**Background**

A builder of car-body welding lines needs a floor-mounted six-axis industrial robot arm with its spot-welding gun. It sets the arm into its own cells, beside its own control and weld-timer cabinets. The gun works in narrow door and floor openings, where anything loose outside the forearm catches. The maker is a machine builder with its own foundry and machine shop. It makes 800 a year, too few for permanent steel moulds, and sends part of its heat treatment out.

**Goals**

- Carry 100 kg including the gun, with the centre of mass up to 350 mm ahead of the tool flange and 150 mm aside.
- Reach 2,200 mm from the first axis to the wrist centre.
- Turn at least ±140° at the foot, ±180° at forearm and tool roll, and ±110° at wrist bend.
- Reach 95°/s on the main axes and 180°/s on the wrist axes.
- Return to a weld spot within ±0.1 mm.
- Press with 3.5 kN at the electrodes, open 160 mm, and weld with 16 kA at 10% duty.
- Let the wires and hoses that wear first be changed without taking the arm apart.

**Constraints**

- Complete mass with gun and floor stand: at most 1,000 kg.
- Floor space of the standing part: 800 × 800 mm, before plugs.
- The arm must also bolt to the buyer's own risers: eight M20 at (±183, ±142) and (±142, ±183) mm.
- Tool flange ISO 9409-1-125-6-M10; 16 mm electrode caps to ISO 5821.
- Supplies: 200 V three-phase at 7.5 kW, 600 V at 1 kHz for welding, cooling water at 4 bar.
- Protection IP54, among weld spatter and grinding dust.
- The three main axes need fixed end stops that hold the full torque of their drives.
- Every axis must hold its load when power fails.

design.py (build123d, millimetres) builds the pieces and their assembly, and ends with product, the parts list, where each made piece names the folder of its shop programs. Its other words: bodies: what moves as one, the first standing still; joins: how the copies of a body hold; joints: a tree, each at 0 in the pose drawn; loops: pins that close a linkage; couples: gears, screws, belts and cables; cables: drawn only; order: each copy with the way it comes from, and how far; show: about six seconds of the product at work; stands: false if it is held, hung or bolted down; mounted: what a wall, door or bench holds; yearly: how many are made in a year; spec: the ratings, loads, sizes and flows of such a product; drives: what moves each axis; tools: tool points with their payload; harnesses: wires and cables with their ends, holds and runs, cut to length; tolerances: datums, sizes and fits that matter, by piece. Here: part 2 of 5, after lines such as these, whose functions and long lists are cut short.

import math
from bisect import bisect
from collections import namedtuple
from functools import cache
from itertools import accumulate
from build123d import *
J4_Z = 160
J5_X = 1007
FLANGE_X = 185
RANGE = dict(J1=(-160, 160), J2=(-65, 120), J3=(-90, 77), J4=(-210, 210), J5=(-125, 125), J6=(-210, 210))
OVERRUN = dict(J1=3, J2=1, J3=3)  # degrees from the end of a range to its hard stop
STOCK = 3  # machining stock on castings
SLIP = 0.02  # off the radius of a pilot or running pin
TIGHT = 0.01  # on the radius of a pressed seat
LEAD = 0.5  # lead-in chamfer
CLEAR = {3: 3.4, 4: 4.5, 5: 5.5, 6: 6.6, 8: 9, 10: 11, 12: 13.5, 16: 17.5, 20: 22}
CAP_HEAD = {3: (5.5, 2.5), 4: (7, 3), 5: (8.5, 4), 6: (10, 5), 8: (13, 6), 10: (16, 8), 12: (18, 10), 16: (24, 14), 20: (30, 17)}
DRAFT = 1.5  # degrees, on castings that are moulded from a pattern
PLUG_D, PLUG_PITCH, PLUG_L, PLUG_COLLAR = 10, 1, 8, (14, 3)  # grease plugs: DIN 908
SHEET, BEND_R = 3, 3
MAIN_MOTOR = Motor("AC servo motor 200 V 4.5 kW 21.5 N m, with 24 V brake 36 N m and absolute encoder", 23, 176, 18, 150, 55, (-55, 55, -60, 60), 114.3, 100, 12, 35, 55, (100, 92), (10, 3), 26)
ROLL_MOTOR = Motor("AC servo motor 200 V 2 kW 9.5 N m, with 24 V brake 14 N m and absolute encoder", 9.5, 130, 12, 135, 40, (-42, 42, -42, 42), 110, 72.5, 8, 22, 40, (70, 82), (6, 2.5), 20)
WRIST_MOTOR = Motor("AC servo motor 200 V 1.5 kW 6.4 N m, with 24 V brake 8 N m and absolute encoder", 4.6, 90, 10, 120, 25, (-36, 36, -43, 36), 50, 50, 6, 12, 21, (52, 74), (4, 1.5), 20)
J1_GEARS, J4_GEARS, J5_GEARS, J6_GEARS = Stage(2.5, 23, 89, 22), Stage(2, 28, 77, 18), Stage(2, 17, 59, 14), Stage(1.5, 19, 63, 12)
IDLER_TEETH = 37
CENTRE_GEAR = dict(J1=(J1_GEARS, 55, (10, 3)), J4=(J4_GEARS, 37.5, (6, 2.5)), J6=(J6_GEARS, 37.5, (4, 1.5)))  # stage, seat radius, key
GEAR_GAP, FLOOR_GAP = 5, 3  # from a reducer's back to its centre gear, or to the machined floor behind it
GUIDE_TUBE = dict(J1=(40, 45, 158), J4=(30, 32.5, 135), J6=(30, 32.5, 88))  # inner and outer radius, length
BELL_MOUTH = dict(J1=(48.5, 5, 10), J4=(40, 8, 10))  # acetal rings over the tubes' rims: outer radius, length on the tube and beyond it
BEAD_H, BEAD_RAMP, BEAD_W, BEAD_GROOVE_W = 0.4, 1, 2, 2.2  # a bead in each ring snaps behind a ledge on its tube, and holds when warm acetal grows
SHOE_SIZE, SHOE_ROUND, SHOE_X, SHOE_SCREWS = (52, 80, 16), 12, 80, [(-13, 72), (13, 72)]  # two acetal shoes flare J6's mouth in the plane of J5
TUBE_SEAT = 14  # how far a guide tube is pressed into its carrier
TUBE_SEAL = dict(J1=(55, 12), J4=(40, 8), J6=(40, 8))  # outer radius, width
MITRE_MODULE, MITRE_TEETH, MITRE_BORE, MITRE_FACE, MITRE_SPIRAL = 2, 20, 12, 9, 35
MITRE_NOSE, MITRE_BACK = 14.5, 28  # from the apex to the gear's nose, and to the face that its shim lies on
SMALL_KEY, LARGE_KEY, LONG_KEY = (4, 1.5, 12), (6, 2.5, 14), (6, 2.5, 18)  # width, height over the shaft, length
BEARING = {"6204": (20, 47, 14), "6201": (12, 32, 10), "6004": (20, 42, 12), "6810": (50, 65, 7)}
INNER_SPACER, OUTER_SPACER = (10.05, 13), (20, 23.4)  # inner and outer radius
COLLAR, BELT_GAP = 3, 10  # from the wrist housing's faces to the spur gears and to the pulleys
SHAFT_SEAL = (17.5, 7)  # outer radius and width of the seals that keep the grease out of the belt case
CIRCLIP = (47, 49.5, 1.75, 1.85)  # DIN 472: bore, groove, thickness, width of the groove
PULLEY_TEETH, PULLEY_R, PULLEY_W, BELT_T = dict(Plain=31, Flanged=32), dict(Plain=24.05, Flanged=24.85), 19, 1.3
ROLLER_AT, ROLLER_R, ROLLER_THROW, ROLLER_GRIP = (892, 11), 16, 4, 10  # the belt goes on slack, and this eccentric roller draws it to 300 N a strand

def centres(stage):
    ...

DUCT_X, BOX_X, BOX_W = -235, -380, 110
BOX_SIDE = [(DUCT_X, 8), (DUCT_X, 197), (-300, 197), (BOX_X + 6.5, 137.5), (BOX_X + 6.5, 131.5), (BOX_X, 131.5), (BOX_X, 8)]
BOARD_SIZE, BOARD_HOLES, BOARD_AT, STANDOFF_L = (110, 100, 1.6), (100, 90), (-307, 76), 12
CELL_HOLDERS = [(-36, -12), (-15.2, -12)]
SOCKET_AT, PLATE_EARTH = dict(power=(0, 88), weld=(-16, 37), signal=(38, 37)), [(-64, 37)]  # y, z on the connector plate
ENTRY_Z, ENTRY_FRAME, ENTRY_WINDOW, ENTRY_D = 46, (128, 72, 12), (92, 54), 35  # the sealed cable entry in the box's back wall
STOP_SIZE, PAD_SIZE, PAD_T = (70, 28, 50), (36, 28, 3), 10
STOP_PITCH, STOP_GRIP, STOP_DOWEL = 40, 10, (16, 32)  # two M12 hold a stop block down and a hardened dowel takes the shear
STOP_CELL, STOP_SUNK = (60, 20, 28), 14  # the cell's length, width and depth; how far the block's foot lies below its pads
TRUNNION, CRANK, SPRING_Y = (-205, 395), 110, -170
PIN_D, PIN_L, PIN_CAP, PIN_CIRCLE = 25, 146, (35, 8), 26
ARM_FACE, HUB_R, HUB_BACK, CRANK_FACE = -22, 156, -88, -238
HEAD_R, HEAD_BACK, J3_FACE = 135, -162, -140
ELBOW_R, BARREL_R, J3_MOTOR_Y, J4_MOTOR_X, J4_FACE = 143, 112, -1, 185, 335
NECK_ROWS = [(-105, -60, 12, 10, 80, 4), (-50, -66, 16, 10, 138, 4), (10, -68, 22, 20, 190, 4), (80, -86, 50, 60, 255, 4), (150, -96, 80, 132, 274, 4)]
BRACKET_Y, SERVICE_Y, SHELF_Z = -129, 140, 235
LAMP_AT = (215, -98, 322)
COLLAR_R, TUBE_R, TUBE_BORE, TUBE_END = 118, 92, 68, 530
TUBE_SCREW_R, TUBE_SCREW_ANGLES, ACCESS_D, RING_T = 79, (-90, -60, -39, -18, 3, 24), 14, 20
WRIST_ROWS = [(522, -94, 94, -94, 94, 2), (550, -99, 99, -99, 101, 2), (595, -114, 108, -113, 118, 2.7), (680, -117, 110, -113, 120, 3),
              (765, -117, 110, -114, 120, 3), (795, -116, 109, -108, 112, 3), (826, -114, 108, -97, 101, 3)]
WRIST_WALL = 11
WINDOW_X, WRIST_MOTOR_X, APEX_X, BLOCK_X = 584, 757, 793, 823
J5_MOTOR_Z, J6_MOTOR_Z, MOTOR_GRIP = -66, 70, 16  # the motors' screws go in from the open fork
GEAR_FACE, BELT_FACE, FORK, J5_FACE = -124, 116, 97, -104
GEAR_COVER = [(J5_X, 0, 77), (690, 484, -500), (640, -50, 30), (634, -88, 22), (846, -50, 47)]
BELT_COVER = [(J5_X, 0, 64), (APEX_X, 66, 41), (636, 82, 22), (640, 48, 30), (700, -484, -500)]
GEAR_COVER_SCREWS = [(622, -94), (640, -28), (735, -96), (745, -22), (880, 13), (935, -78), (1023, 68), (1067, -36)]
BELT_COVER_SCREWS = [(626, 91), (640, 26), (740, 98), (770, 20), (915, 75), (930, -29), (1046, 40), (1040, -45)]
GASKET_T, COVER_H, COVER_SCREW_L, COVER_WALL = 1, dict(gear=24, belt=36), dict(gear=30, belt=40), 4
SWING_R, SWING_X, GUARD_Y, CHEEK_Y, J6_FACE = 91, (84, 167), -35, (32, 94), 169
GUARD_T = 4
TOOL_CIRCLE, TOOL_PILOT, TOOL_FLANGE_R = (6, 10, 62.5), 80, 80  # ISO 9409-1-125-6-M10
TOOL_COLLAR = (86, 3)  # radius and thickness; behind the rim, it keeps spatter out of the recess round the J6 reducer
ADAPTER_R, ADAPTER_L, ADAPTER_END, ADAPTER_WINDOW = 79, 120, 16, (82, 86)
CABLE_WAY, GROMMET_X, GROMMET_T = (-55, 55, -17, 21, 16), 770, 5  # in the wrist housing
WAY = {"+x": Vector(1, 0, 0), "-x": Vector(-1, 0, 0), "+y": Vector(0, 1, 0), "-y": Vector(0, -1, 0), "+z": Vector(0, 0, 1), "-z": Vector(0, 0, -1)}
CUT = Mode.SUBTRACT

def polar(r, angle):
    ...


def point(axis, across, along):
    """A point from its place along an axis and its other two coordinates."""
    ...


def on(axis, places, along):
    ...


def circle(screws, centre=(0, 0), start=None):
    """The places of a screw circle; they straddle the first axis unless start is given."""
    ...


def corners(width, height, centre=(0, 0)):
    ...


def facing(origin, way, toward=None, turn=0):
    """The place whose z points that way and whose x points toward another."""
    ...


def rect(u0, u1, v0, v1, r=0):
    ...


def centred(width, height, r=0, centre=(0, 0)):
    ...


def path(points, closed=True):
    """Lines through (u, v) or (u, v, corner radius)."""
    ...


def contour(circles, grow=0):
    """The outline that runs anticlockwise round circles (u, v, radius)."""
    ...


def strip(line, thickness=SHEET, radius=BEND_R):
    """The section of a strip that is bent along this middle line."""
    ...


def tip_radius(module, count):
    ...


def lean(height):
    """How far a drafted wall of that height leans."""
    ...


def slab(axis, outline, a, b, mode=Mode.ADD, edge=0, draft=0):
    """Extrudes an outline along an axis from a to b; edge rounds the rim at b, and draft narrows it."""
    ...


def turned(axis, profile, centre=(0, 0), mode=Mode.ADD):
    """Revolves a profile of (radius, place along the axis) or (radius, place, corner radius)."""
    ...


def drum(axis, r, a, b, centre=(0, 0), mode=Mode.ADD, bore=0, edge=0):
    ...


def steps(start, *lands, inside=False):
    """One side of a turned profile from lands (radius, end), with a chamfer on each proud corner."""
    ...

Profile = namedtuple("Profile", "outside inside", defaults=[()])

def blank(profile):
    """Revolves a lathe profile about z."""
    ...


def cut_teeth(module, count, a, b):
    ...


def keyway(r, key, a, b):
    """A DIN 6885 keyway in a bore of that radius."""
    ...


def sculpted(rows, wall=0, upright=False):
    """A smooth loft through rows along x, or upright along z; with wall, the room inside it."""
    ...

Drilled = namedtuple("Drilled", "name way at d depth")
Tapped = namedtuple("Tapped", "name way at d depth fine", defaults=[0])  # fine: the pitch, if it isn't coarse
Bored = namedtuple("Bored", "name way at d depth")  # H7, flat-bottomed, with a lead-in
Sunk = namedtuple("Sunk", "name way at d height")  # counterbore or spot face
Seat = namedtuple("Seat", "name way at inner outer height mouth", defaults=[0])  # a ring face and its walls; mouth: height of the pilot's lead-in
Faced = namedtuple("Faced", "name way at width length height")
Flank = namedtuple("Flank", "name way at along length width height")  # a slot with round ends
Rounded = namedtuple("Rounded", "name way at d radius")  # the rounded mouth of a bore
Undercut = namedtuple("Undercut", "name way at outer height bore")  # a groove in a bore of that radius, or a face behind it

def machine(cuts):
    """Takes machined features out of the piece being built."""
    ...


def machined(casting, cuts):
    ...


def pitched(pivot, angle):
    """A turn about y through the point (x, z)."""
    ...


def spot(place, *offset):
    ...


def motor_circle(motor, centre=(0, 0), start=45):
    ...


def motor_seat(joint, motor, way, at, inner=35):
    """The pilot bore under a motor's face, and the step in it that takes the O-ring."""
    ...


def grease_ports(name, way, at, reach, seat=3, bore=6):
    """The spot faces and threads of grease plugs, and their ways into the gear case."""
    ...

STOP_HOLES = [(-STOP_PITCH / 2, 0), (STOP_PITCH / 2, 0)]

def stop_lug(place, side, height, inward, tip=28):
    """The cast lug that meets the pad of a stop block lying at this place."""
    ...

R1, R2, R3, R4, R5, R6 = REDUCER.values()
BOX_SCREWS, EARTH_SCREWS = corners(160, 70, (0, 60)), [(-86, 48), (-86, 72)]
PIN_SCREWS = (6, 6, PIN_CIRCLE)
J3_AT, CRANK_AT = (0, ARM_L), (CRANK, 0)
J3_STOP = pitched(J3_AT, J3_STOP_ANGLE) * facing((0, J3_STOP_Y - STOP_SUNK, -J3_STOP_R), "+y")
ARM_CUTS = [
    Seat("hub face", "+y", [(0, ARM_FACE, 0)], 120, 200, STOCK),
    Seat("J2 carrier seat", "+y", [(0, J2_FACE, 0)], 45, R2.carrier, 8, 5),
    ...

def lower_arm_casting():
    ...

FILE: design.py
def make_lower_arm():
    return machined(lower_arm_casting(), ARM_CUTS)


# ================================================================ elbow housing and forearm tube
J4_AT, J4_MOTOR_AT = (0, J4_Z), (0, J4_Z + centres(J4_GEARS))
J3_SEAT, J4_SEAT = J3_FACE + R3.flange_z[1], J4_FACE - R4.flange_z[1]
J3_FLOOR = J3_FACE + R3.length + FLOOR_GAP
J4_WALL = J4_FACE - R4.length - GEAR_GAP - J4_GEARS.width - 8
BRACKET_SCREWS, SERVICE_SCREWS = [(88, 205), (116, 205)], [(185, J4_Z), (245, J4_Z)]
J3_PLUGS, J4_PLUGS, J4_PLUG_Y = [(-99, 0)], [(238, 104), (238, 204)], -114
ELBOW_CLIP, ELBOW_EARTH = facing((-72, -40, J4_Z - 28), "+z"), facing((0, -58, 147), "+z", "+x")  # a loose guide for the wrist's harness, and an earth screw
ELBOW_CUTS = [
    Seat("J3 flange seat", "-y", [(0, J3_SEAT, 0)], 104, ELBOW_R + 3, 16),
    Seat("J3 pilot", "-y", [(0, J3_SEAT + 58, 0)], 88, R3.barrel, 62, 58),
    Seat("J3 floor", "-y", [(0, J3_FLOOR, 0)], 50, R3.barrel - STOCK - 2, STOCK + 1),
    Tapped("J3 case threads", "-y", on("y", circle(R3.case_screws), J3_SEAT), 10, 26),
    Faced("bracket pad", "-y", [(112, BRACKET_Y, 203)], 100, 64, STOCK),
    Tapped("bracket threads", "-y", on("y", BRACKET_SCREWS, BRACKET_Y), 8, 18),
    *grease_ports("J4", "-y", on("y", J4_PLUGS, J4_PLUG_Y + 2), 58),
    Tapped("accessory threads", "-y", on("y", [(208, 182), (208, 210)], J4_PLUG_Y), 6, 10),
    Seat("J3 motor face", "+y", [(0, J3_MOTOR_Y, 0)], 50, 118, STOCK),
    *motor_seat("J3", MAIN_MOTOR, "+y", (0, J3_MOTOR_Y, 0)),
    Tapped("J3 motor threads", "+y", on("y", motor_circle(MAIN_MOTOR), J3_MOTOR_Y), 12, 26),
    *grease_ports("J3", "+y", on("y", J3_PLUGS, J3_MOTOR_Y), 25, 0),
    Faced("service pad", "+y", [(215, SERVICE_Y, J4_Z)], 110, 56, STOCK),
    Tapped("service plate threads", "+y", on("y", SERVICE_SCREWS, SERVICE_Y), 8, 20),
    Seat("J4 flange seat", "+x", on("x", [J4_AT], J4_SEAT), 82, BARREL_R + 4, STOCK),
    Seat("J4 pilot", "+x", on("x", [J4_AT], J4_SEAT - 32), 66, R4.barrel, 36, 32),
    Seat("tube seal seat", "+x", on("x", [J4_AT], J4_WALL - TUBE_SEAL["J4"][1]), 18, TUBE_SEAL["J4"][0], 12, TUBE_SEAL["J4"][1]),
    Tapped("J4 case threads", "+x", on("x", circle(R4.case_screws, J4_AT), J4_SEAT), 8, 20),
    Faced("J4 motor face", "-x", on("x", [J4_MOTOR_AT], J4_MOTOR_X), 134, 134, STOCK),
    *motor_seat("J4", ROLL_MOTOR, "-x", point("x", J4_MOTOR_AT, J4_MOTOR_X), 33),
    Tapped("J4 motor threads", "-x", on("x", motor_circle(ROLL_MOTOR, J4_MOTOR_AT), J4_MOTOR_X), 8, 20),
    Tapped("clip thread", "+z", [ELBOW_CLIP.position], 8, 16),
    Tapped("earth thread", "+z", [ELBOW_EARTH.position], 6, 13)]


@cache
def elbow_housing_casting():
    with BuildPart() as piece:
        turned("y", [(0, J3_SEAT - STOCK), (ELBOW_R - 1, J3_SEAT - STOCK), (ELBOW_R + 1, 24, 14), (0, 24)])
        turned("x", [(0, 125), (BARREL_R - 3, 125, 30), (BARREL_R, J4_SEAT + STOCK), (0, J4_SEAT + STOCK)], J4_AT)
        add(sculpted(NECK_ROWS, upright=True))
        slab("x", rect(-70, 70, J4_MOTOR_AT[1] - 70, 400, 8), 100, J4_MOTOR_X - STOCK, CUT)
        slab("x", rect(-65, 65, J4_MOTOR_AT[1] - 65, J4_MOTOR_AT[1] + 65, 14), J4_MOTOR_X - STOCK, J4_MOTOR_X + 30, edge=6)
        turned("x", [(0, 205), (60, 205), (46, 268, 22), (0, 268)], J4_MOTOR_AT)
        slab("y", rect(74, 160, 185, 222, 10), -74, BRACKET_Y - STOCK)
        slab("y", rect(170, 260, J4_Z - 18, J4_Z + 18, 12), 98, SERVICE_Y + STOCK)
        slab("y", rect(196, 252, 168, 224, 8), -85, J4_PLUG_Y, edge=3)
        drum("y", 15, -75, J4_PLUG_Y, J4_PLUGS[0], edge=3)
        for boss in (ELBOW_CLIP, ELBOW_EARTH):
            drum("z", 12, boss.position.Z - 20, boss.position.Z, tuple(boss.position)[:2])
        for side, limit in zip((-1, 1), RANGE["J3"]):
            stop_lug(pitched(J3_AT, limit + side * OVERRUN["J3"]).inverse() * J3_STOP, side, (9, 56), -1)
        drum("y", ELBOW_R, -110, J3_SEAT - STOCK, mode=CUT)
        turned("y", [(0, -100), (R3.barrel - STOCK, -100), (R3.barrel - STOCK, J3_FLOOR - STOCK, 2), (54, J3_FLOOR - STOCK), (54, J3_MOTOR_Y + STOCK),
                     (122, J3_MOTOR_Y + STOCK, 3), (126, 120), (0, 120)], mode=CUT)
        turned("x", [(0, 100), (48, 100), (46, 180, 6), (43, 210, 2), (36, 210), (36, J4_WALL), (84, J4_WALL, 4), (R4.barrel - STOCK, 300), (0, 300)], J4_AT, CUT)
        slab("x", [(-66, 205), (-78, 150, 20), (-48, 86, 20), (34, 86, 20), (72, 150, 20), (66, 205)], 112, 178, CUT, edge=8)  # hollow back of the barrel
        slab("y", [(143, 12, 8), (170, 14, 8), (208, 62, 12), (208, 100, 12), (124, 100, 8), (128, 66, 30)], -44, 6, CUT)  # core of the neck
        turned("x", [(0, 170), (52, 170), (52, 197, 4), (34, 215, 6), (34, 256, 4), (0, 256)], J4_MOTOR_AT, CUT)
    return piece.part


def make_elbow_housing():
    return machined(elbow_housing_casting(), ELBOW_CUTS)


TUBE_SCREWS = [polar(side * TUBE_SCREW_R, angle) for angle in TUBE_SCREW_ANGLES for side in (1, -1)]
TUBE_FLOOR, TUBE_CLOCKING = J4_FACE + 20, Rot(-30, 0, 0)
TUBE_STUDS = on("z", [(422, 0), (468, 0)], 1 - TUBE_R)  # screws that blank two accessory threads
J4_OUTLET = (J4_FACE + 9, 0, COLLAR_R - 4)
TUBE_CUTS = [
    Seat("J4 carrier seat", "-x", [(J4_FACE, 0, 0)], 28, R4.carrier, 8, 5),
    Seat("end face", "+x", [(TUBE_END, 0, 0)], 60, TUBE_R + 4, STOCK),
    Seat("wrist pilot", "+x", [(TUBE_END - 7, 0, 0)], 46, TUBE_BORE, 11, 7),
    Tapped("wrist threads", "+x", [spot(TUBE_CLOCKING.inverse(), TUBE_END, *p) for p in TUBE_SCREWS], 8, 22),
    Sunk("carrier screw seats", "+x", on("x", circle(R4.out_screws), TUBE_FLOOR), 18, STOCK),
    Drilled("carrier screw holes", "-x", on("x", circle(R4.out_screws), J4_FACE), CLEAR[10], 23),
    Sunk("accessory screw seats", "-z", TUBE_STUDS, 12, 4),
    Tapped("accessory threads", "-z", TUBE_STUDS, 6, 13),
    Drilled("J4 carrier grease way", "-x", [(J4_FACE, 0, R4.grease[1])], R4.grease[0], J4_OUTLET[0] - J4_FACE),
    *grease_ports("J4 outlet", "+z", [J4_OUTLET], J4_OUTLET[2] - R4.grease[1], 4)]


@cache
def forearm_tube_casting():
    with BuildPart() as piece:
        turned("x", [(111.5, J4_SEAT + 4), (COLLAR_R, J4_SEAT + 4, 2), (COLLAR_R - 1, 350, 8), (TUBE_R + 3, 374, 10), (TUBE_R, TUBE_END + STOCK), (TUBE_BORE - STOCK, TUBE_END + STOCK),
                     (TUBE_BORE - STOCK, 498, 6), (80, 480, 10), (80, TUBE_FLOOR + 2, 12), (32, TUBE_FLOOR + 2, 6), (32, J4_FACE - STOCK), (R4.carrier - STOCK, J4_FACE - STOCK),
                     (R4.carrier - STOCK, J4_FACE - 5), (111, J4_FACE - 5, 5)])
    return piece.part


def make_forearm_tube():
    return machined(forearm_tube_casting(), TUBE_CUTS)


# ================================================================ wrist housing and its covers
J5_AT, J5_APEX, J6_APEX = (J5_X, 0), (APEX_X, J5_MOTOR_Z), (APEX_X, J6_MOTOR_Z)
TRAIN_ANGLE = math.degrees(math.atan2(-J5_MOTOR_Z, J5_X - APEX_X))
IDLERS = [(APEX_X + u, J5_MOTOR_Z + v) for u, v in (polar(J5_GEARS.module * (J5_GEARS.pinion + k * IDLER_TEETH) / 2, TRAIN_ANGLE) for k in (1, 3))]
J5_DOWELS = circle(R5.out_screws, J5_AT, 0)[::6]
J5_SCREWS = [p for p in circle(R5.out_screws, J5_AT, 0) if p not in J5_DOWELS]
RETAINER_SCREWS, ROLLER_SCREW = [(-33, -9), (-33, 9)], [(ROLLER_AT[0] + ROLLER_THROW, ROLLER_AT[1])]
SUPPORT_D, SUPPORT_FLANGE, SUPPORT_SCREWS = 54, (42, 6), (6, 5, 35)
WRIST_MOTOR_SCREWS = motor_circle(WRIST_MOTOR, (0, J5_MOTOR_Z)) + motor_circle(WRIST_MOTOR, (0, J6_MOTOR_Z))


SPIGOT_X, TIE_BRACKET_SCREWS, FOREARM_EARTH = TUBE_END - 5, [(62.5, -8), (62.5, 8)], facing((602, -80, -52), "+y", "-x")
RING_FACE = TUBE_END + RING_T
J5_CIRCLIP_Y = J5_FACE - BEARING["6204"][2]
MITRE_PLUGS, MITRE_PLUG_Z = [(APEX_X - 14, 0), (APEX_X + 11, 0)], 37
SPUR_PLUGS = {"+z": (J5_X, -114, 76), "-z": (690, -112, -103)}  # inlet and drain of the gear case


def circlip_groove(way, at):
    """at lies on the bearing's face."""
    return Undercut("circlip groove", way, [Vector(at) + WAY[way] * CIRCLIP[3]], CIRCLIP[1] / 2, CIRCLIP[3], CIRCLIP[0] / 2)


def retainer_screws(apex):
    return [(apex[0] + u, apex[1] + v) for u, v in RETAINER_SCREWS]


WRIST_CUTS = [
    Faced("gear cover face", "-y", [(845, GEAR_FACE, -15)], 520, 230, STOCK),
    Bored("J5 cross shaft bore", "-y", on("y", [J5_APEX], GEAR_FACE), 47, -GEAR_FACE - MITRE_BACK),
    Sunk("J5 mitre way", "-y", on("y", [J5_APEX], -6), 44, 24),
    Bored("J5 input bearing seat", "-y", on("y", [J5_AT], GEAR_FACE), 47 - 2 * TIGHT, 28),
    circlip_groove("-y", point("y", J5_AT, J5_CIRCLIP_Y)),
    Drilled("gear case grease ways", "-y", [Vector(x, GEAR_FACE, z) - WAY[way] * 14 for way, (x, _, z) in SPUR_PLUGS.items()], 6, 12),
    Bored("idler pin holes", "-y", on("y", IDLERS, GEAR_FACE), 12, 17),
    Bored("dowel holes", "-y", on("y", J5_DOWELS, GEAR_FACE), 8, 28),
    Sunk("J5 carrier screw seats", "-y", on("y", J5_SCREWS, GEAR_FACE + 7), 14, 7),
    Drilled("J5 carrier screw holes", "-y", on("y", J5_SCREWS, GEAR_FACE + 7), CLEAR[8], 21),
    Tapped("gear cover threads", "-y", on("y", GEAR_COVER_SCREWS + retainer_screws(J5_APEX), GEAR_FACE), 5, 12),
    Faced("belt cover face", "+y", [(845, BELT_FACE, 20)], 520, 230, STOCK),
    Bored("J6 cross shaft bore", "+y", on("y", [J6_APEX], BELT_FACE), 47, BELT_FACE - MITRE_BACK),
    Sunk("J6 mitre way", "+y", on("y", [J6_APEX], 6), 44, 24),
    Seat("support flange seat", "+y", on("y", [J5_AT], BELT_FACE - SUPPORT_FLANGE[1]), 20, SUPPORT_FLANGE[0] + 0.5, 7),
    Seat("support pilot", "+y", on("y", [J5_AT], FORK - 1), 0, SUPPORT_D / 2, 21, BELT_FACE - SUPPORT_FLANGE[1] - FORK + 1),
    Tapped("support threads", "+y", on("y", circle(SUPPORT_SCREWS, J5_AT), BELT_FACE - SUPPORT_FLANGE[1]), 5, 15),
    Tapped("belt cover threads", "+y", on("y", BELT_COVER_SCREWS + retainer_screws(J6_APEX), BELT_FACE), 5, 12),
    Tapped("tension roller thread", "+y", on("y", ROLLER_SCREW, BELT_FACE), 6, 12),
    Seat("spigot end", "-x", [(SPIGOT_X, 0, 0)], 52, 100, STOCK),
    Seat("tube face", "-x", [(TUBE_END, 0, 0)], TUBE_BORE - 3 * SLIP, 102, 6),
    Undercut("screw face", "-x", [(RING_FACE, 0, 0)], 87, 10, 58),
    Drilled("tube screw holes", "-x", on("x", TUBE_SCREWS, TUBE_END), CLEAR[8], RING_T + 1),
    Tapped("cable bracket threads", "-x", on("x", TIE_BRACKET_SCREWS, SPIGOT_X), 5, RING_FACE - SPIGOT_X + 2),
    Drilled("access holes", "+x", on("x", TUBE_SCREWS[2:], BLOCK_X), ACCESS_D, BLOCK_X - WRIST_MOTOR_X + 2 * STOCK),
    Tapped("earth thread", "+y", [FOREARM_EARTH.position], 6, 13),
    Bored("motor bores", "+x", on("x", [(0, J5_MOTOR_Z), (0, J6_MOTOR_Z)], BLOCK_X), WRIST_MOTOR.pilot, 71),
    Sunk("motor screw seats", "+x", on("x", WRIST_MOTOR_SCREWS, WRIST_MOTOR_X + MOTOR_GRIP), 11, BLOCK_X - WRIST_MOTOR_X - MOTOR_GRIP),
    Drilled("motor screw holes", "+x", on("x", WRIST_MOTOR_SCREWS, WRIST_MOTOR_X + MOTOR_GRIP), CLEAR[6], MOTOR_GRIP + 4),
    *(cut for way, s, z in (("+z", 1, J6_MOTOR_Z), ("-z", -1, J5_MOTOR_Z)) for cut in (
        Flank("motor face", way, [(WRIST_MOTOR_X - 10, 0, z - s * 46)], "+y", 116, 20, 98),
        Flank("J5 carrier face", way, [(J5_X, J5_FACE + 10, -s)], "+x", 216, 20, 96),
        *grease_ports("mitre", way, on("z", MITRE_PLUGS, z + s * MITRE_PLUG_Z), 16, 12),
        *grease_ports("spur", way, [SPUR_PLUGS[way]], 17, 6)))]


@cache
def wrist_housing_casting():
    with BuildPart() as room:
        add(sculpted(WRIST_ROWS, WRIST_WALL))
        slab("x", rect(-97, 92, -150, 150), RING_FACE + STOCK, WRIST_MOTOR_X - STOCK, Mode.INTERSECT)
    with BuildPart() as piece:
        add(sculpted(WRIST_ROWS))
        slab("x", rect(-150, 150, -150, 150), BLOCK_X, 850, CUT)
        slab("y", contour(GEAR_COVER, 2), GEAR_FACE - STOCK, -FORK, edge=3)
        slab("y", contour(BELT_COVER, 2), BELT_FACE + STOCK, FORK, edge=3)
        slab("y", [(625, -107, 12), (BLOCK_X - 2, -96, 8), (BLOCK_X - 2, -20), (625, -20)], -FORK - 8, -52)
        slab("y", [(625, 20), (BLOCK_X - 2, 20), (BLOCK_X - 2, 101, 8), (625, 102, 12)], FORK + 8, 52)
        slab("y", [(800, -20), (960, -20), (960, 50), (800, 66)], -FORK - 12, -FORK - 1)  # webs from the gear block to the cheeks
        slab("y", [(800, -58), (975, -50), (975, 30), (800, 30)], FORK + 1, FORK + 11)
        for y, z in WRIST_MOTOR_SCREWS:
            if abs(z) > J6_MOTOR_Z:
                drum("x", 8, WRIST_MOTOR_X + 4, WRIST_MOTOR_X + MOTOR_GRIP + 2, (y, z))
        add(room.part, mode=CUT)
        drum("x", 58, 515, 570, mode=CUT)
        add(FOREARM_EARTH * Pos(0, 0, -19) * Solid.make_cylinder(10, 19))
        slab("y", [(WINDOW_X, 22, 22), (WRIST_MOTOR_X - STOCK, 22), (WRIST_MOTOR_X - STOCK, 150), (WINDOW_X, 150)], -140, 50, CUT)  # motor pockets
        slab("y", [(WINDOW_X, -150), (WRIST_MOTOR_X - STOCK, -150), (WRIST_MOTOR_X - STOCK, -18), (WINDOW_X, -18, 22)], -50, 140, CUT)
        for (x, z), face in ((J5_APEX, GEAR_FACE - STOCK), (J6_APEX, BELT_FACE + STOCK)):  # cores of the gear block
            drum("x", 21, 740, BLOCK_X, (0, z), CUT)
            drum("y", 19, 0, face, (x, z), CUT)
            drum("x", 15, 740, BLOCK_X - 14, polar(math.copysign(TUBE_SCREW_R, -z), TUBE_SCREW_ANGLES[2]), CUT, edge=6)
        slab("x", rect(*CABLE_WAY), 740, 790, CUT)
        loft([Plane.YZ.offset(790) * Face(path(rect(*CABLE_WAY))), Plane.YZ.offset(BLOCK_X + 1) * Face(path(rect(-62, 62, -22, 26, 16)))], mode=CUT)
    return piece.part


def make_wrist_housing():
    return machined(wrist_housing_casting(), WRIST_CUTS)


Cover = namedtuple("Cover", "outline screws face side height screw_l")
GEAR_SIDE = Cover(GEAR_COVER, GEAR_COVER_SCREWS, GEAR_FACE - GASKET_T, -1, COVER_H["gear"], COVER_SCREW_L["gear"])
BELT_SIDE = Cover(BELT_COVER, BELT_COVER_SCREWS, BELT_FACE + GASKET_T, 1, COVER_H["belt"], COVER_SCREW_L["belt"])
COVER_STOCK = 2


def cover_grip(cover):
    return cover.screw_l - GASKET_T - 10


def cover_heads(cover):
    return on("y", cover.screws, cover.face + cover.side * cover_grip(cover))


def cover_cuts(cover):
    out, back = ("+y", "-y")[::cover.side]
    return [Faced("sealing face", back, [(845, cover.face, cover.side * 18)], 520, 230, COVER_STOCK),
            Drilled("screw holes", back, on("y", cover.screws, cover.face), CLEAR[5], cover_grip(cover) + 1),
            Sunk("screw seats", out, cover_heads(cover), 10, cover.height - cover_grip(cover))]


def cover_casting(cover):
    rim, top = cover.face - cover.side * COVER_STOCK, cover.face + cover.side * cover.height
    ceiling = top - cover.side * COVER_WALL
    with BuildPart() as room:
        slab("y", contour(cover.outline, -COVER_WALL - 1), rim, ceiling, edge=3, draft=DRAFT)
        for centre in cover.screws:
            turned("y", [(0, rim), (6.5, rim), (6.5 + lean(cover.height), top), (0, top)], centre, CUT)
    with BuildPart() as piece:
        slab("y", contour(cover.outline), rim, top, edge=7, draft=DRAFT)
        add(room.part, mode=CUT)
    return piece.part


def gasket(cover):
    with BuildPart() as piece:
        slab("z", contour(cover.outline), 0, GASKET_T)
        slab("z", contour(cover.outline, -COVER_WALL - 1), 0, GASKET_T, CUT)
        for centre in cover.screws:
            drum("z", 6.5, 0, GASKET_T, centre)
            drum("z", CLEAR[5] / 2, 0, GASKET_T, centre, CUT)
    return piece.part


def make_gear_cover():
    return machined(cover_casting(GEAR_SIDE), cover_cuts(GEAR_SIDE))


def make_belt_cover():
    return machined(cover_casting(BELT_SIDE), cover_cuts(BELT_SIDE))


def make_gear_cover_gasket():
    return gasket(GEAR_SIDE)


def make_belt_cover_gasket():
    return gasket(BELT_SIDE)


# ================================================================ wrist body, flange and adapter
J5_SEAT, J6_SEAT = J5_FACE + R5.flange_z[1], J6_FACE - R6.flange_z[1]
J6_SHAFT_Y = centres(J6_GEARS)
J6_GEAR_X = J6_FACE - R6.length - GEAR_GAP
J6_WALL = J6_GEAR_X - J6_GEARS.width - 2
J6_SHOULDER, CHEEK_BACK = 84, -48
GUARD_SCREWS = [polar(83, a) for a in (67.5, 157.5, 202.5, 292.5)]
J5_FLOOR = J5_FACE + R5.length + FLOOR_GAP
J6_PLUG_X, BARREL_SEAM = 104, 116
SHOES = [facing((SHOE_X, 0, 0), "-x", turn=turn) for turn in (0, 180)]
SHOE_THREADS = [spot(shoe, *p) for shoe in SHOES for p in SHOE_SCREWS]
SWING_CUTS = [
    Seat("J5 flange seat", "-y", [(0, J5_SEAT, 0)], 68, R5.flange + 2, 16),
    Seat("J5 pilot", "-y", [(0, J5_FLOOR, 0)], 0, R5.barrel, J5_FLOOR - J5_SEAT + 4, J5_FLOOR - J5_SEAT),
    Tapped("J5 case threads", "-y", on("y", circle(R5.case_screws), J5_SEAT), 8, 19),
    *grease_ports("J6", "-y", [(J6_PLUG_X, 2 - SWING_R, 0)], 26),
    Seat("cheek face", "+y", [(0, CHEEK_Y[1], 0)], 0, 46, STOCK),
    Sunk("mitre way", "+y", [(0, J6_SHAFT_Y + 4, 0)], 46, 30),
    Seat("inner ring relief", "+y", [(0, CHEEK_Y[1] - 11, 0)], 6, 28.5, 12),
    Seat("support bearing seat", "+y", [(0, CHEEK_Y[1] - 7, 0)], 10, BEARING["6810"][1] / 2 - TIGHT, 9, 7),
    Tapped("guard threads", "+y", on("y", GUARD_SCREWS, GUARD_Y), 5, 11),
    Seat("barrel end", "+x", [(SWING_X[1], 0, 0)], 74, SWING_R + 5, STOCK),
    Seat("J6 flange seat", "+x", [(J6_SEAT, 0, 0)], 62, R6.flange + 1, 24),
    Seat("J6 pilot", "+x", [(J6_SEAT - 33, 0, 0)], 48, R6.barrel, 37, 33),
    Seat("tube seal seat", "+x", [(J6_WALL - TUBE_SEAL["J6"][1], 0, 0)], 18, TUBE_SEAL["J6"][0], 12, TUBE_SEAL["J6"][1]),
    Tapped("J6 case threads", "+x", on("x", circle(R6.case_screws), J6_SEAT), 6, 17),
    Bored("pinion shaft bore", "-x", [(CHEEK_BACK, J6_SHAFT_Y, 0)], 47 - 2 * TIGHT, J6_SHOULDER - CHEEK_BACK),
    circlip_groove("-x", (MITRE_BACK, J6_SHAFT_Y, 0)),
    Sunk("pinion way", "-x", [(J6_GEAR_X + 2, J6_SHAFT_Y, 0)], 38, 28),
    Tapped("shoe threads", "-x", SHOE_THREADS, 5, 12),
    *grease_ports("knuckle", "+z", [(-16, J6_SHAFT_Y, 47)], 28, 5),
    *(cut for way, s in (("+z", 1), ("-z", -1)) for cut in grease_ports("J5", way, [(0, J5_FLOOR - 4, s * (R5.flange - 2))], 19)),
    *grease_ports("J6", "-z", [(J6_PLUG_X, 0, 2 - SWING_R)], 26)]


@cache
def wrist_body_casting():
    with BuildPart() as piece:
        turned("x", [(0, SWING_X[0]), (SWING_R, SWING_X[0], 10),
                     (SWING_R, BARREL_SEAM - 2), (SWING_R - 1.5, BARREL_SEAM), (SWING_R, BARREL_SEAM + 2), (SWING_R, SWING_X[1] + STOCK), (0, SWING_X[1] + STOCK)])
        slab("x", centred(76, 2 * SHOE_SIZE[1], 10), SHOE_X, SWING_X[0] + 8)  # pad of the cable shoes
        drum("y", R5.flange, J5_SEAT - STOCK, GUARD_Y)
        slab("y", [(20, -86), (110, -48), (110, 48), (20, 86)], GUARD_Y, -72, edge=6)
        slab("y", [(CHEEK_BACK, -52, 24), (110, -40), (110, 40), (CHEEK_BACK, 52, 24)], CHEEK_Y[0], 80)
        slab("y", [(CHEEK_BACK, -52, 24), (30, -46, 30), (100, -24, 10), (100, 24, 10), (30, 46, 30), (CHEEK_BACK, 52, 24)], 70, CHEEK_Y[1] - 2, edge=4)
        drum("y", 41, 85, CHEEK_Y[1] + STOCK)
        turned("x", [(0, CHEEK_BACK), (20, CHEEK_BACK), (20, 78), (16, 80), (16, 100), (0, 100)], (J6_SHAFT_Y, 0), CUT)
        drum("y", R5.barrel - STOCK, -100, J5_FLOOR - STOCK, mode=CUT, edge=2)
        turned("x", [(0, 78), (35, 78), (35, J6_WALL), (R6.barrel - STOCK - 1, J6_WALL, 4), (R6.barrel - STOCK, J6_SEAT + STOCK), (R6.flange - 2, J6_SEAT + STOCK), (R6.flange - 2, 180), (0, 180)], mode=CUT)
    return piece.part


def make_wrist_body():
    return machined(wrist_body_casting(), SWING_CUTS)

def make_cable_grommet():
    with BuildPart() as piece:
        slab("z", rect(*CABLE_WAY), 0, GROMMET_T)
        slab("z", centred(60, 32, 16, (0, 2)), 0, GROMMET_T, CUT)  # the bundle turns and slides in it
        slab("z", rect(-0.5, 0.5, 0, CABLE_WAY[3]), 0, GROMMET_T, CUT)  # slit, to go round the finished bundle
    return piece.part


def make_cable_guard():
    with BuildPart() as piece:
        slab("z", contour([(0, 0, 99), (74, -88, 5), (74, 88, 5)]), 0, GUARD_T)
        for centre in GUARD_SCREWS:
            drum("z", CLEAR[5] / 2, 0, GUARD_T, centre, CUT)
    return piece.part


FLANGE_T = FLANGE_X - J6_FACE
TOOL_SCREWS, TOOL_DOWEL = circle(TOOL_CIRCLE), [(TOOL_CIRCLE[2], 0)]
TOOL_FLANGE = Profile(steps(-FLANGE_T - 3, (69, -FLANGE_T), (TOOL_COLLAR[0], TOOL_COLLAR[1] - FLANGE_T), (TOOL_FLANGE_R, 0)), steps(-FLANGE_T - 3, (R6.carrier, -FLANGE_T), (30, -6), (TOOL_PILOT / 2, 0), inside=True))
J6_OUTLET, RIM_PLUG = (-TOOL_FLANGE_R, 0, -FLANGE_T / 2), (8, 8)  # a DIN 906 plug lies flush in the rim: thread, length
TOOL_FLANGE_CUTS = [
    Sunk("carrier screw seats", "+z", on("z", circle(R6.out_screws), -9), 14, 9),
    Drilled("carrier screw holes", "+z", on("z", circle(R6.out_screws), -9), CLEAR[8], 8),
    Tapped("tool threads", "+z", on("z", TOOL_SCREWS, 0), 10, FLANGE_T + 6),
    Bored("dowel hole", "+z", on("z", TOOL_DOWEL, 0), 10, 10),
    Tapped("grease outlet", "-x", [J6_OUTLET], RIM_PLUG[0], RIM_PLUG[1] + 2, PLUG_PITCH),
    Drilled("grease way", "-x", [J6_OUTLET], R6.grease[0], TOOL_FLANGE_R - R6.grease[1]),
    Drilled("grease way", "-z", [(-R6.grease[1], 0, -FLANGE_T)], R6.grease[0], FLANGE_T / 2)]


def make_tool_flange():
    with BuildPart() as piece:
        blank(TOOL_FLANGE)
        machine(TOOL_FLANGE_CUTS)
    return piece.part


GUN_SCREWS, GUN_DOWELS = circle(TOOL_CIRCLE, start=0), [(-47, 0), (47, 0)]
ADAPTER_CUTS = [
    Seat("gun face", "+x", [(ADAPTER_L, 0, 0)], 24, ADAPTER_R + 4, STOCK),
    Drilled("key ways", "+x", on("x", TOOL_SCREWS, ADAPTER_L), 18, ADAPTER_END + 3),
    Sunk("screw seats", "+x", on("x", TOOL_SCREWS, ADAPTER_END), 17.5, ADAPTER_L - 2 * ADAPTER_END),
    Tapped("gun threads", "+x", on("x", GUN_SCREWS, ADAPTER_L), 10, ADAPTER_END + 6),
    Bored("gun dowel holes", "+x", on("x", GUN_DOWELS, ADAPTER_L), 10, 10),
    Seat("spigot end", "-x", [(-5, 0, 0)], 24, 48, STOCK),
    Seat("flange face", "-x", [(0, 0, 0)], TOOL_PILOT / 2 - SLIP, ADAPTER_R + 4, 6),
    Drilled("screw holes", "-x", on("x", TOOL_SCREWS, 0), CLEAR[10], ADAPTER_END + 1),
    Bored("dowel hole", "-x", on("x", TOOL_DOWEL, 0), 10, 11)]


@cache
def adapter_casting():
    near, far = ADAPTER_END + 2, ADAPTER_L - ADAPTER_END - 2
    window = rect((ADAPTER_L - ADAPTER_WINDOW[0]) / 2, (ADAPTER_L + ADAPTER_WINDOW[0]) / 2, -ADAPTER_WINDOW[1] / 2, ADAPTER_WINDOW[1] / 2, 20)
    with BuildPart() as piece:
        turned("x", [(30, -8), (43, -8), (43, -STOCK), (ADAPTER_R, -STOCK), (ADAPTER_R, ADAPTER_L + STOCK), (35, ADAPTER_L + STOCK), (35, far, 4), (68, far, 4), (68, near, 4), (30, near, 8)])
        for axis in "yz":
            slab(axis, window, -90, 90, CUT)
    return piece.part


def make_adapter():
    return machined(adapter_casting(), ADAPTER_CUTS)


# ================================================================ gears, shafts and pins
def centre_gear_profile(joint):
    stage, seat, _ = CENTRE_GEAR[joint]
    return Profile(steps(0, (tip_radius(stage.module, stage.wheel), stage.width)), steps(0, (seat, stage.width), inside=True))


def centre_gear(joint):
    stage, seat, key = CENTRE_GEAR[joint]
    with BuildPart() as piece:
        blank(centre_gear_profile(joint))
        cut_teeth(stage.module, stage.wheel, 0, stage.width)
        keyway(seat, key, 0, stage.width)
    return piece.part


def make_j1_centre_gear():
    return centre_gear("J1")


def make_j4_centre_gear():
    return centre_gear("J4")


def make_j6_centre_gear():
    return centre_gear("J6")


# A motor pinion's z runs from the motor's face; an axial screw draws it onto the shaft's end.
Pinion = namedtuple("Pinion", "stage motor hub start teeth thread web")
J1_PINION = Pinion(J1_GEARS, MAIN_MOTOR, 25, 18, (57, 81), 8, 11)
J4_PINION = Pinion(J4_GEARS, ROLL_MOTOR, 19, 14, (46, 66), 6, 12)


def pinion_profile(p):
    end, seat, hole, head = p.motor.shaft_l, p.motor.shaft / 2, CLEAR[p.thread] / 2, CAP_HEAD[p.thread][0] / 2 + 1.5
    return Profile(steps(p.start, (p.hub, p.teeth[0]), (tip_radius(p.stage.module, p.stage.pinion), p.teeth[1])),
                   [(seat + LEAD, p.start), (seat, p.start + LEAD), (seat, end), (hole, end), (hole, end + p.web), (head, end + p.web), (head, p.teeth[1])])


def pinion(p):
    with BuildPart() as piece:
        blank(pinion_profile(p))
        cut_teeth(p.stage.module, p.stage.pinion, *p.teeth)
        keyway(p.motor.shaft / 2, p.motor.key, p.start, p.motor.shaft_l - 4)
    return piece.part


def make_j1_pinion():
    return pinion(J1_PINION)


def make_j4_pinion():
    return pinion(J4_PINION)


# A wrist shaft's z runs from its mitre gear's apex. A key seat is (key, shaft radius, middle).
Shaft = namedtuple("Shaft", "profile keys pinion", defaults=[None])
WHEEL_BORE = 9
WHEEL_HUB, WHEEL_RECESS, WHEEL_WASHER = (16, 7), (14, 4), (12.5, 3)  # radius and length of the J5 wheel's hub, of the recess in its face, and of the washer there
JOURNAL, SPUR_SEAT, PULLEY_SEAT, MITRE_SEAT = 10 + TIGHT / 2, WHEEL_BORE - SLIP / 2, MITRE_BORE / 2 + TIGHT, MITRE_BORE / 2 - SLIP / 2
SEAL_LAND = 12.5 - SLIP
SHAFT_NOSE = MITRE_NOSE + 0.2
MITRE_KEY, MITRE_THREAD = (SMALL_KEY, MITRE_BORE / 2, SHAFT_NOSE + 6.6), Tapped("end thread", "-z", [(0, 0, SHAFT_NOSE)], 4, 10)


def pinion_shaft(stage, shoulder, start):
    end = start + stage.width
    return Shaft(Profile(steps(SHAFT_NOSE, (MITRE_SEAT, MITRE_BACK + 0.2), (JOURNAL, shoulder), (12, start), (tip_radius(stage.module, stage.pinion), end))), [MITRE_KEY], (stage, start, end))


def pulley_shaft(shoulder, seat, radius):
    return Shaft(Profile(steps(SHAFT_NOSE, (MITRE_SEAT, MITRE_BACK + 0.2), (JOURNAL, shoulder), (SEAL_LAND, seat), (radius, seat + PULLEY_W))),
                 [MITRE_KEY, (SMALL_KEY, MITRE_BORE / 2, seat + PULLEY_W / 2)])


WHEEL_Y = COLLAR - GEAR_FACE
J5_PINION_SHAFT = pinion_shaft(J5_GEARS, -GEAR_FACE, WHEEL_Y)
J6_PINION_SHAFT = pinion_shaft(J6_GEARS, J6_SHOULDER, J6_GEAR_X - J6_GEARS.width)
PULLEY_Y, BELT_SHOULDER = BELT_FACE + BELT_GAP, BELT_FACE - SHAFT_SEAL[1]
KNUCKLE_SEAL, KNUCKLE_SHOULDER = MITRE_BACK + BEARING["6004"][2], PULLEY_Y - COLLAR - J6_SHAFT_Y  # its seal runs on a sleeve between its bearings
J6_BELT_SHAFT, J6_KNUCKLE_SHAFT = pulley_shaft(BELT_SHOULDER, PULLEY_Y, MITRE_SEAT), pulley_shaft(KNUCKLE_SHOULDER, PULLEY_Y - J6_SHAFT_Y, PULLEY_SEAT)
WHEEL_SEAT = (WHEEL_Y - WHEEL_HUB[1], WHEEL_Y + J5_GEARS.width - WHEEL_RECESS[1])  # the wheel slides onto its key, and an end screw draws it against the collar
WHEEL_NOSE = WHEEL_SEAT[1] - 0.2
WHEEL_THREAD = Tapped("end thread", "+z", [(0, 0, WHEEL_NOSE)], 6, 15)
J5_INPUT_SHAFT = Shaft(Profile(steps(84, (WHEEL_BORE - SLIP, -J5_FACE), (JOURNAL, -J5_CIRCLIP_Y), (12.5, WHEEL_SEAT[0]), (SPUR_SEAT, WHEEL_NOSE))),
                       [(LONG_KEY, WHEEL_BORE, 94), (LARGE_KEY, WHEEL_BORE, sum(WHEEL_SEAT) / 2)])


def key_outline(key, play=0):
    return rect(-key[0] / 2, key[0] / 2, -key[2] / 2 - play, key[2] / 2 + play, key[0] / 2)


def shaft(s):
    with BuildPart() as piece:
        blank(s.profile)
        if s.pinion:
            cut_teeth(s.pinion[0].module, s.pinion[0].pinion, *s.pinion[1:])
        for key, r, middle in s.keys:
            slab("x", [(u, v + middle, c) for u, v, c in key_outline(key, 0.1)], r + key[1] - key[0], r + 1, CUT)
        machine([MITRE_THREAD if MITRE_KEY in s.keys else WHEEL_THREAD])
    return piece.part


def make_j5_pinion_shaft():
    return shaft(J5_PINION_SHAFT)


def make_j5_input_shaft():
    return shaft(J5_INPUT_SHAFT)


def make_j6_belt_shaft():
    return shaft(J6_BELT_SHAFT)


def make_j6_knuckle_shaft():
    return shaft(J6_KNUCKLE_SHAFT)


def make_j6_pinion_shaft():
    return shaft(J6_PINION_SHAFT)


IDLER_SEAT = BEARING["6201"][1] / 2 - TIGHT
IDLER = Profile(steps(0, (tip_radius(J5_GEARS.module, IDLER_TEETH), J5_GEARS.width)), steps(0, (IDLER_SEAT, 10), (14, J5_GEARS.width), inside=True))
J5_WHEEL = Profile(steps(-WHEEL_HUB[1], (WHEEL_HUB[0], 0), (tip_radius(J5_GEARS.module, J5_GEARS.wheel), J5_GEARS.width)),
                   steps(-WHEEL_HUB[1], (WHEEL_BORE, J5_GEARS.width - WHEEL_RECESS[1]), (WHEEL_RECESS[0], J5_GEARS.width), inside=True))


def make_idler_gear():
    with BuildPart() as piece:
        blank(IDLER)
        cut_teeth(J5_GEARS.module, IDLER_TEETH, 0, J5_GEARS.width)
    return piece.part


def make_j5_wheel():
    with BuildPart() as piece:
        blank(J5_WHEEL)
        cut_teeth(J5_GEARS.module, J5_GEARS.wheel, 0, J5_GEARS.width)
        keyway(WHEEL_BORE, LARGE_KEY, -WHEEL_HUB[1], J5_GEARS.width)
    return piece.part


def lathe_piece(profile, cuts=()):
    with BuildPart() as piece:
        blank(profile)
        machine(cuts)
    return piece.part


def sleeve(inner, outer, length):
    return Profile(steps(0, (outer, length)), steps(0, (inner, length), inside=True))


def spacer_profile(shoulder, inner=False):
    return sleeve(*(INNER_SPACER if inner else OUTER_SPACER), shoulder - MITRE_BACK - 2 * BEARING["6204"][2])


KNUCKLE_SLEEVE = sleeve(JOURNAL + SLIP, SEAL_LAND, KNUCKLE_SHOULDER - BEARING["6204"][2] - KNUCKLE_SEAL)


def guide_tube_lands(joint):
    """The radii of the pressed seat and of the land that the seal runs on."""
    return GUIDE_TUBE[joint][1] + 2 * TIGHT, GUIDE_TUBE[joint][1] - 2 * SLIP


def bead(r, start, width):
    """The section of a bell mouth's bead, or of its groove: a ramp, a land and a square ledge."""
    return [(r, start), (r - BEAD_H, start + BEAD_RAMP), (r - BEAD_H, start + width), (r, start + width)]


def guide_tube_groove(joint):
    return bead(guide_tube_lands(joint)[1], GUIDE_TUBE[joint][2] - BELL_MOUTH[joint][1], BEAD_GROOVE_W) if joint in BELL_MOUTH else []


def guide_tube_profile(joint):
    (inner, outer, length), (seat, land) = GUIDE_TUBE[joint], guide_tube_lands(joint)
    return Profile([*steps(0, (outer + 3, 3)), (seat, 3), (seat, TUBE_SEAT), (land, TUBE_SEAT), *guide_tube_groove(joint), (land, length - 2), (land - LEAD, length)],
                   steps(0, (inner, length), inside=True))


def make_j5_cross_spacer():
    return lathe_piece(spacer_profile(-GEAR_FACE))


def make_j6_cross_spacer():
    return lathe_piece(spacer_profile(BELT_SHOULDER))


def make_j6_pinion_spacer():
    return lathe_piece(spacer_profile(J6_SHOULDER))


def make_j5_cross_inner_spacer():
    return lathe_piece(spacer_profile(-GEAR_FACE, inner=True))


def make_j6_cross_inner_spacer():
    return lathe_piece(spacer_profile(BELT_SHOULDER, inner=True))


def make_j6_pinion_inner_spacer():
    return lathe_piece(spacer_profile(J6_SHOULDER, inner=True))


def make_j6_knuckle_sleeve():
    return lathe_piece(KNUCKLE_SLEEVE)


def make_j1_guide_tube():
    return lathe_piece(guide_tube_profile("J1"))


def make_j4_guide_tube():
    return lathe_piece(guide_tube_profile("J4"))


def make_j6_guide_tube():
    return lathe_piece(guide_tube_profile("J6"))


def bell_mouth_profile(joint):
    """z runs outward from the guide tube's end."""
    (outer, grip, lip), bore, seat = BELL_MOUTH[joint], GUIDE_TUBE[joint][0], guide_tube_lands(joint)[1] - 4.5 * TIGHT
    return Profile(steps(-grip, (outer, lip)), [(seat + LEAD, -grip), *bead(seat, -grip, BEAD_W)[1:], (seat, 0), (bore, 0), (bore, lip, outer - bore - 1), (outer - 1, lip)])


def make_j1_bell_mouth():
    return lathe_piece(bell_mouth_profile("J1"))


def make_j4_bell_mouth():
    return lathe_piece(bell_mouth_profile("J4"))


SHOE_OUTLINE = rect(-SHOE_SIZE[0] / 2, SHOE_SIZE[0] / 2, 20, SHOE_SIZE[1], 2)
SHOE_CUTS = [Seat("throat", "+z", [(0, 0, -0.5)], 0, GUIDE_TUBE["J6"][0], SHOE_SIZE[2] + 0.5),
             Rounded("flare", "+z", [(0, 0, SHOE_SIZE[2])], 2 * GUIDE_TUBE["J6"][0], SHOE_ROUND),
             Sunk("screw seats", "+z", on("z", SHOE_SCREWS, 6), 10.5, SHOE_SIZE[2] - 6),
             Drilled("screw holes", "+z", on("z", SHOE_SCREWS, 6), CLEAR[5], 6.5)]


def make_cable_shoe():
    return plate(SHOE_OUTLINE, SHOE_SIZE[2], SHOE_CUTS)


IDLER_PIN = Profile(steps(-16, (6 + 2 * TIGHT, 0), (8.5, COLLAR), (6 - SLIP / 2, COLLAR + 9.8)))
IDLER_PIN_CUTS = [Tapped("thread", "+z", [(0, 0, COLLAR + 9.8)], 8, 13)]
SUPPORT_L = BELT_FACE - CHEEK_Y[1] + 7
SUPPORT_TOP = BELT_GAP - COLLAR
SUPPORT = Profile(steps(-SUPPORT_L, (25 - SLIP / 2, 7 - SUPPORT_L), (SUPPORT_D / 2 - SLIP, -SUPPORT_FLANGE[1]), (SUPPORT_FLANGE[0], 0), (28.5, SUPPORT_TOP)),
                  steps(-SUPPORT_L, (BEARING["6004"][1] / 2, J6_SHAFT_Y + KNUCKLE_SEAL - BELT_FACE), (SHAFT_SEAL[0], SUPPORT_TOP - BEARING["6204"][2]),
                        (BEARING["6204"][1] / 2, SUPPORT_TOP), inside=True))
SEAL_CARRIER = sleeve(SHAFT_SEAL[0], BEARING["6204"][1] / 2 + 2 * TIGHT, SHAFT_SEAL[1])
SUPPORT_CUTS = [Drilled("screw holes", "+z", on("z", circle(SUPPORT_SCREWS), 0), CLEAR[5], 7)]
PIN_RACE, PIN_FEED = PIN_D / 2 - SLIP / 2, CRANK_FACE - SPRING_Y  # grease leaves the pin at its bearings
BALANCER_PIN = Profile(steps(-PIN_L, (PIN_RACE, 0), PIN_CAP))
BALANCER_PIN_CUTS = [Drilled("screw holes", "+z", on("z", circle(PIN_SCREWS), PIN_CAP[1]), CLEAR[6], 9),
                     Tapped("nipple thread", "+z", [(0, 0, PIN_CAP[1])], 6, 8),
                     Drilled("grease way", "+z", [(0, 0, -3)], 5, -PIN_FEED - 1),
                     Drilled("grease outlet", "+y", [(0, PIN_D / 2, PIN_FEED)], 3, PIN_D / 2)]


def make_idler_pin():
    return lathe_piece(IDLER_PIN, IDLER_PIN_CUTS)


def make_support_trunnion():
    return lathe_piece(SUPPORT, SUPPORT_CUTS)


def make_seal_carrier():
    return lathe_piece(SEAL_CARRIER)


def make_balancer_pin():
    return lathe_piece(BALANCER_PIN, BALANCER_PIN_CUTS)


def make_bearing_retainer():
    with BuildPart() as piece:
        slab("z", rect(-42, -20, -17, 17, 4), 0, SHEET)
        for centre in RETAINER_SCREWS:
            drum("z", CLEAR[5] / 2, 0, SHEET, centre, CUT)
    return piece.part


# ================================================================ stops
STOP_CUTS = [Sunk("screw seats", "+z", on("z", STOP_HOLES, STOP_GRIP), 19, STOP_SIZE[2] - STOP_GRIP),
             Drilled("screw holes", "+z", on("z", STOP_HOLES, STOP_GRIP), CLEAR[12], STOP_GRIP + 0.3),
             Flank("crush cell", "+z", [(0, 0, STOP_SIZE[2] - STOP_CELL[2])], "+x", *STOP_CELL),
             Bored("dowel hole", "-z", [(0, 0, 0)], STOP_DOWEL[0], STOP_DOWEL[1] / 2 + 1)]
STOP_OUTLINE = rect(-STOP_SIZE[0] / 2, STOP_SIZE[0] / 2, -STOP_SIZE[1] / 2, STOP_SIZE[1] / 2, 1)


def make_stop_block():
    with BuildPart() as piece:
        slab("z", STOP_OUTLINE, 0, STOP_SIZE[2])
        machine(STOP_CUTS)
    return piece.part


def make_stop_pad():
    with BuildPart() as piece:
        slab("z", centred(*PAD_SIZE), 0, PAD_T)
    return piece.part


# ================================================================ sheet metal: each has the axis and the middle line of its bends
HALF = SHEET / 2
BOX_BENDS = ("z", [(BOX_X + HALF, -BOX_W + 24), (BOX_X + HALF, -BOX_W + HALF), (DUCT_X - HALF, -BOX_W + HALF), (DUCT_X - HALF, BOX_W - HALF), (BOX_X + HALF, BOX_W - HALF), (BOX_X + HALF, BOX_W - 24)])
LID_BENDS = ("y", [(BOX_X - SHEET - HALF, 114), (BOX_X - SHEET - HALF, 133), (-301, 200.5), (DUCT_X + HALF, 200.5), (DUCT_X + HALF, 174)])
PLATE_SCREWS, LID_SCREWS, LIP_SCREWS = corners(188, 56, (0, 48)), [(-94, 121), (94, 121)], [(-80, 183), (80, 183)]
SOCKET_SCREWS = dict(power=corners(130, 32), weld=corners(42, 42), signal=corners(28, 28))
SOCKET_HOLE = dict(power=rect(-56, 56, -17.5, 17.5, 3), weld=rect(-21, 21, -21, 21, 21), signal=rect(-12, 12, -12, 12, 12))  # power: housing size 24B
CLINCH = {4: (5.4, 7.9, 2), 5: (6.4, 8.7, 2), 6: (8.75, 11, 4)}  # self-clinching nuts: shank, body, height
ENTRY_SCREWS = corners(110, 48, (0, ENTRY_Z))


def socket_screws(name):
    return [(SOCKET_AT[name][0] + u, SOCKET_AT[name][1] + v) for u, v in SOCKET_SCREWS[name]]


SOCKET_NUTS = [p for name in SOCKET_SCREWS for p in socket_screws(name)]


def pierce(axis, d, places, a, b):
    for centre in places:
        drum(axis, d / 2, a, b, centre, CUT)


def make_connector_box():
    with BuildPart() as piece:
        slab("z", strip(BOX_BENDS[1]), 0, 200)
        slab("y", BOX_SIDE, -BOX_W, BOX_W, Mode.INTERSECT)
        slab("x", centred(*ENTRY_WINDOW, 8, (0, ENTRY_Z)), DUCT_X - SHEET, DUCT_X, CUT)
        pierce("x", CLEAR[5], ENTRY_SCREWS, DUCT_X - SHEET, DUCT_X)
        pierce("x", CLEAR[6], BOX_SCREWS + EARTH_SCREWS, DUCT_X - SHEET, DUCT_X)
        pierce("y", 4.2, corners(*BOARD_HOLES, BOARD_AT), BOX_W - SHEET, BOX_W)
        pierce("x", CLINCH[5][0], PLATE_SCREWS + LID_SCREWS, BOX_X, BOX_X + SHEET)
        pierce("x", CLINCH[5][0], LIP_SCREWS, DUCT_X - SHEET, DUCT_X)
    return piece.part


def make_box_floor():
    with BuildPart() as piece:
        slab("z", rect(BOX_X, DUCT_X, -BOX_W, BOX_W, BEND_R + SHEET), 0, SHEET)
    return piece.part


def make_box_lid():
    with BuildPart() as piece:
        slab("y", strip(LID_BENDS[1]), -BOX_W, BOX_W)
        pierce("x", CLEAR[5] + 0.5, LID_SCREWS, BOX_X - 2 * SHEET, BOX_X)
        pierce("x", CLEAR[5] + 0.5, LIP_SCREWS, DUCT_X, DUCT_X + SHEET)
    return piece.part


def make_connector_plate():
    with BuildPart() as piece:
        slab("z", rect(-BOX_W, BOX_W, BOX_SIDE[0][1], BOX_SIDE[4][1] - 1, 3), 0, SHEET)
        for name, hole in SOCKET_HOLE.items():
            slab("z", [(u + SOCKET_AT[name][0], v + SOCKET_AT[name][1], r) for u, v, r in hole], 0, SHEET, CUT)
        pierce("z", CLEAR[5] + 0.5, PLATE_SCREWS + LID_SCREWS, 0, SHEET)
        pierce("z", CLINCH[6][0], PLATE_EARTH, 0, SHEET)
        pierce("z", CLINCH[4][0], SOCKET_NUTS, 0, SHEET)
    return piece.part


def make_encoder_board():
    with BuildPart() as piece:
        Box(*BOARD_SIZE, align=(Align.CENTER, Align.CENTER, Align.MIN))
        pierce("z", 3.2, corners(*BOARD_HOLES), 0, BOARD_SIZE[2])
        pierce("z", 2.6, [(x + u, y + v) for x, y in CELL_HOLDERS for u, v in ((-6, 2.75), (6, 49.25))], 0, BOARD_SIZE[2])  # pegs of the cell holders
    return piece.part


SHELF_BENDS = ("x", [(BRACKET_Y - HALF, 190), (BRACKET_Y - HALF, SHELF_Z - HALF), (-34, SHELF_Z - HALF)])
SHELF_CLIP = facing((-8, -108, SHELF_Z), "+z", "-y", 25)
LAMP_BENDS = ("z", [(62, BRACKET_Y - SHEET - HALF), (LAMP_AT[0] - HALF, BRACKET_Y - SHEET - HALF), (LAMP_AT[0] - HALF, -69)])
SERVICE_BENDS = ("x", [(SERVICE_Y + HALF, 45), (SERVICE_Y + HALF, 310), (108, 310)])
MANIFOLD_AT, HOSE_TIE = (300, 262), (244, 126)
MANIFOLD_SCREWS = [(MANIFOLD_AT[0] + u, MANIFOLD_AT[1]) for u in (-15, 15)]


# The wrist's harness plugs into the arm's at a connector that hangs outside the service plate
COUPLER = facing((215, 190, 258), "-z")
COUPLER_BODY, COUPLER_H, COUPLER_GLAND = (120, 43), (56, 60), (20, 22)  # housing size 24B; heights of socket and plug; gland radius and length
COUPLER_FEET, COUPLER_LOCKS = corners(132, 45), [(-45, -28), (45, 28)]
COUPLER_BENDS = ("x", [(SERVICE_Y + SHEET + HALF, 146), (SERVICE_Y + SHEET + HALF, COUPLER.position.Z + HALF), (222, COUPLER.position.Z + HALF)])


# The wrist's harness is tied to a bracket in the forearm tube, which parts J4's twist from that of J6
FOREARM_TIE_X, TIE_BRACKET_Y = 380, 19
TIE_BRACKET_BENDS = ("z", [(RING_FACE + HALF, 70), (RING_FACE + HALF, TIE_BRACKET_Y), (FOREARM_TIE_X - 14, TIE_BRACKET_Y)])


def make_forearm_cable_bracket():
    with BuildPart() as piece:
        slab("z", strip(TIE_BRACKET_BENDS[1]), -15, 15)
        pierce("x", CLEAR[5], TIE_BRACKET_SCREWS, RING_FACE, RING_FACE + SHEET)
        for side in (-1, 1):  # notches for the tie
            slab("y", centred(12, 12, 2, (FOREARM_TIE_X, 15 * side)), TIE_BRACKET_Y - SHEET, TIE_BRACKET_Y + SHEET, CUT)
    return piece.part


def make_coupler_bracket():
    x, _, z = COUPLER.position
    with BuildPart() as piece:
        slab("x", strip(COUPLER_BENDS[1]), x - 75, x + 75)
        slab("y", rect(x + 58, x + 90, 130, z + 20), SERVICE_Y, SERVICE_Y + 16, CUT)  # room for the flow monitor's screws
        pierce("y", CLEAR[8], SERVICE_SCREWS, SERVICE_Y, SERVICE_Y + 10)
        pierce("z", CLEAR[5], [tuple(spot(COUPLER, *p))[:2] for p in COUPLER_FEET], z, z + SHEET)
    return piece.part
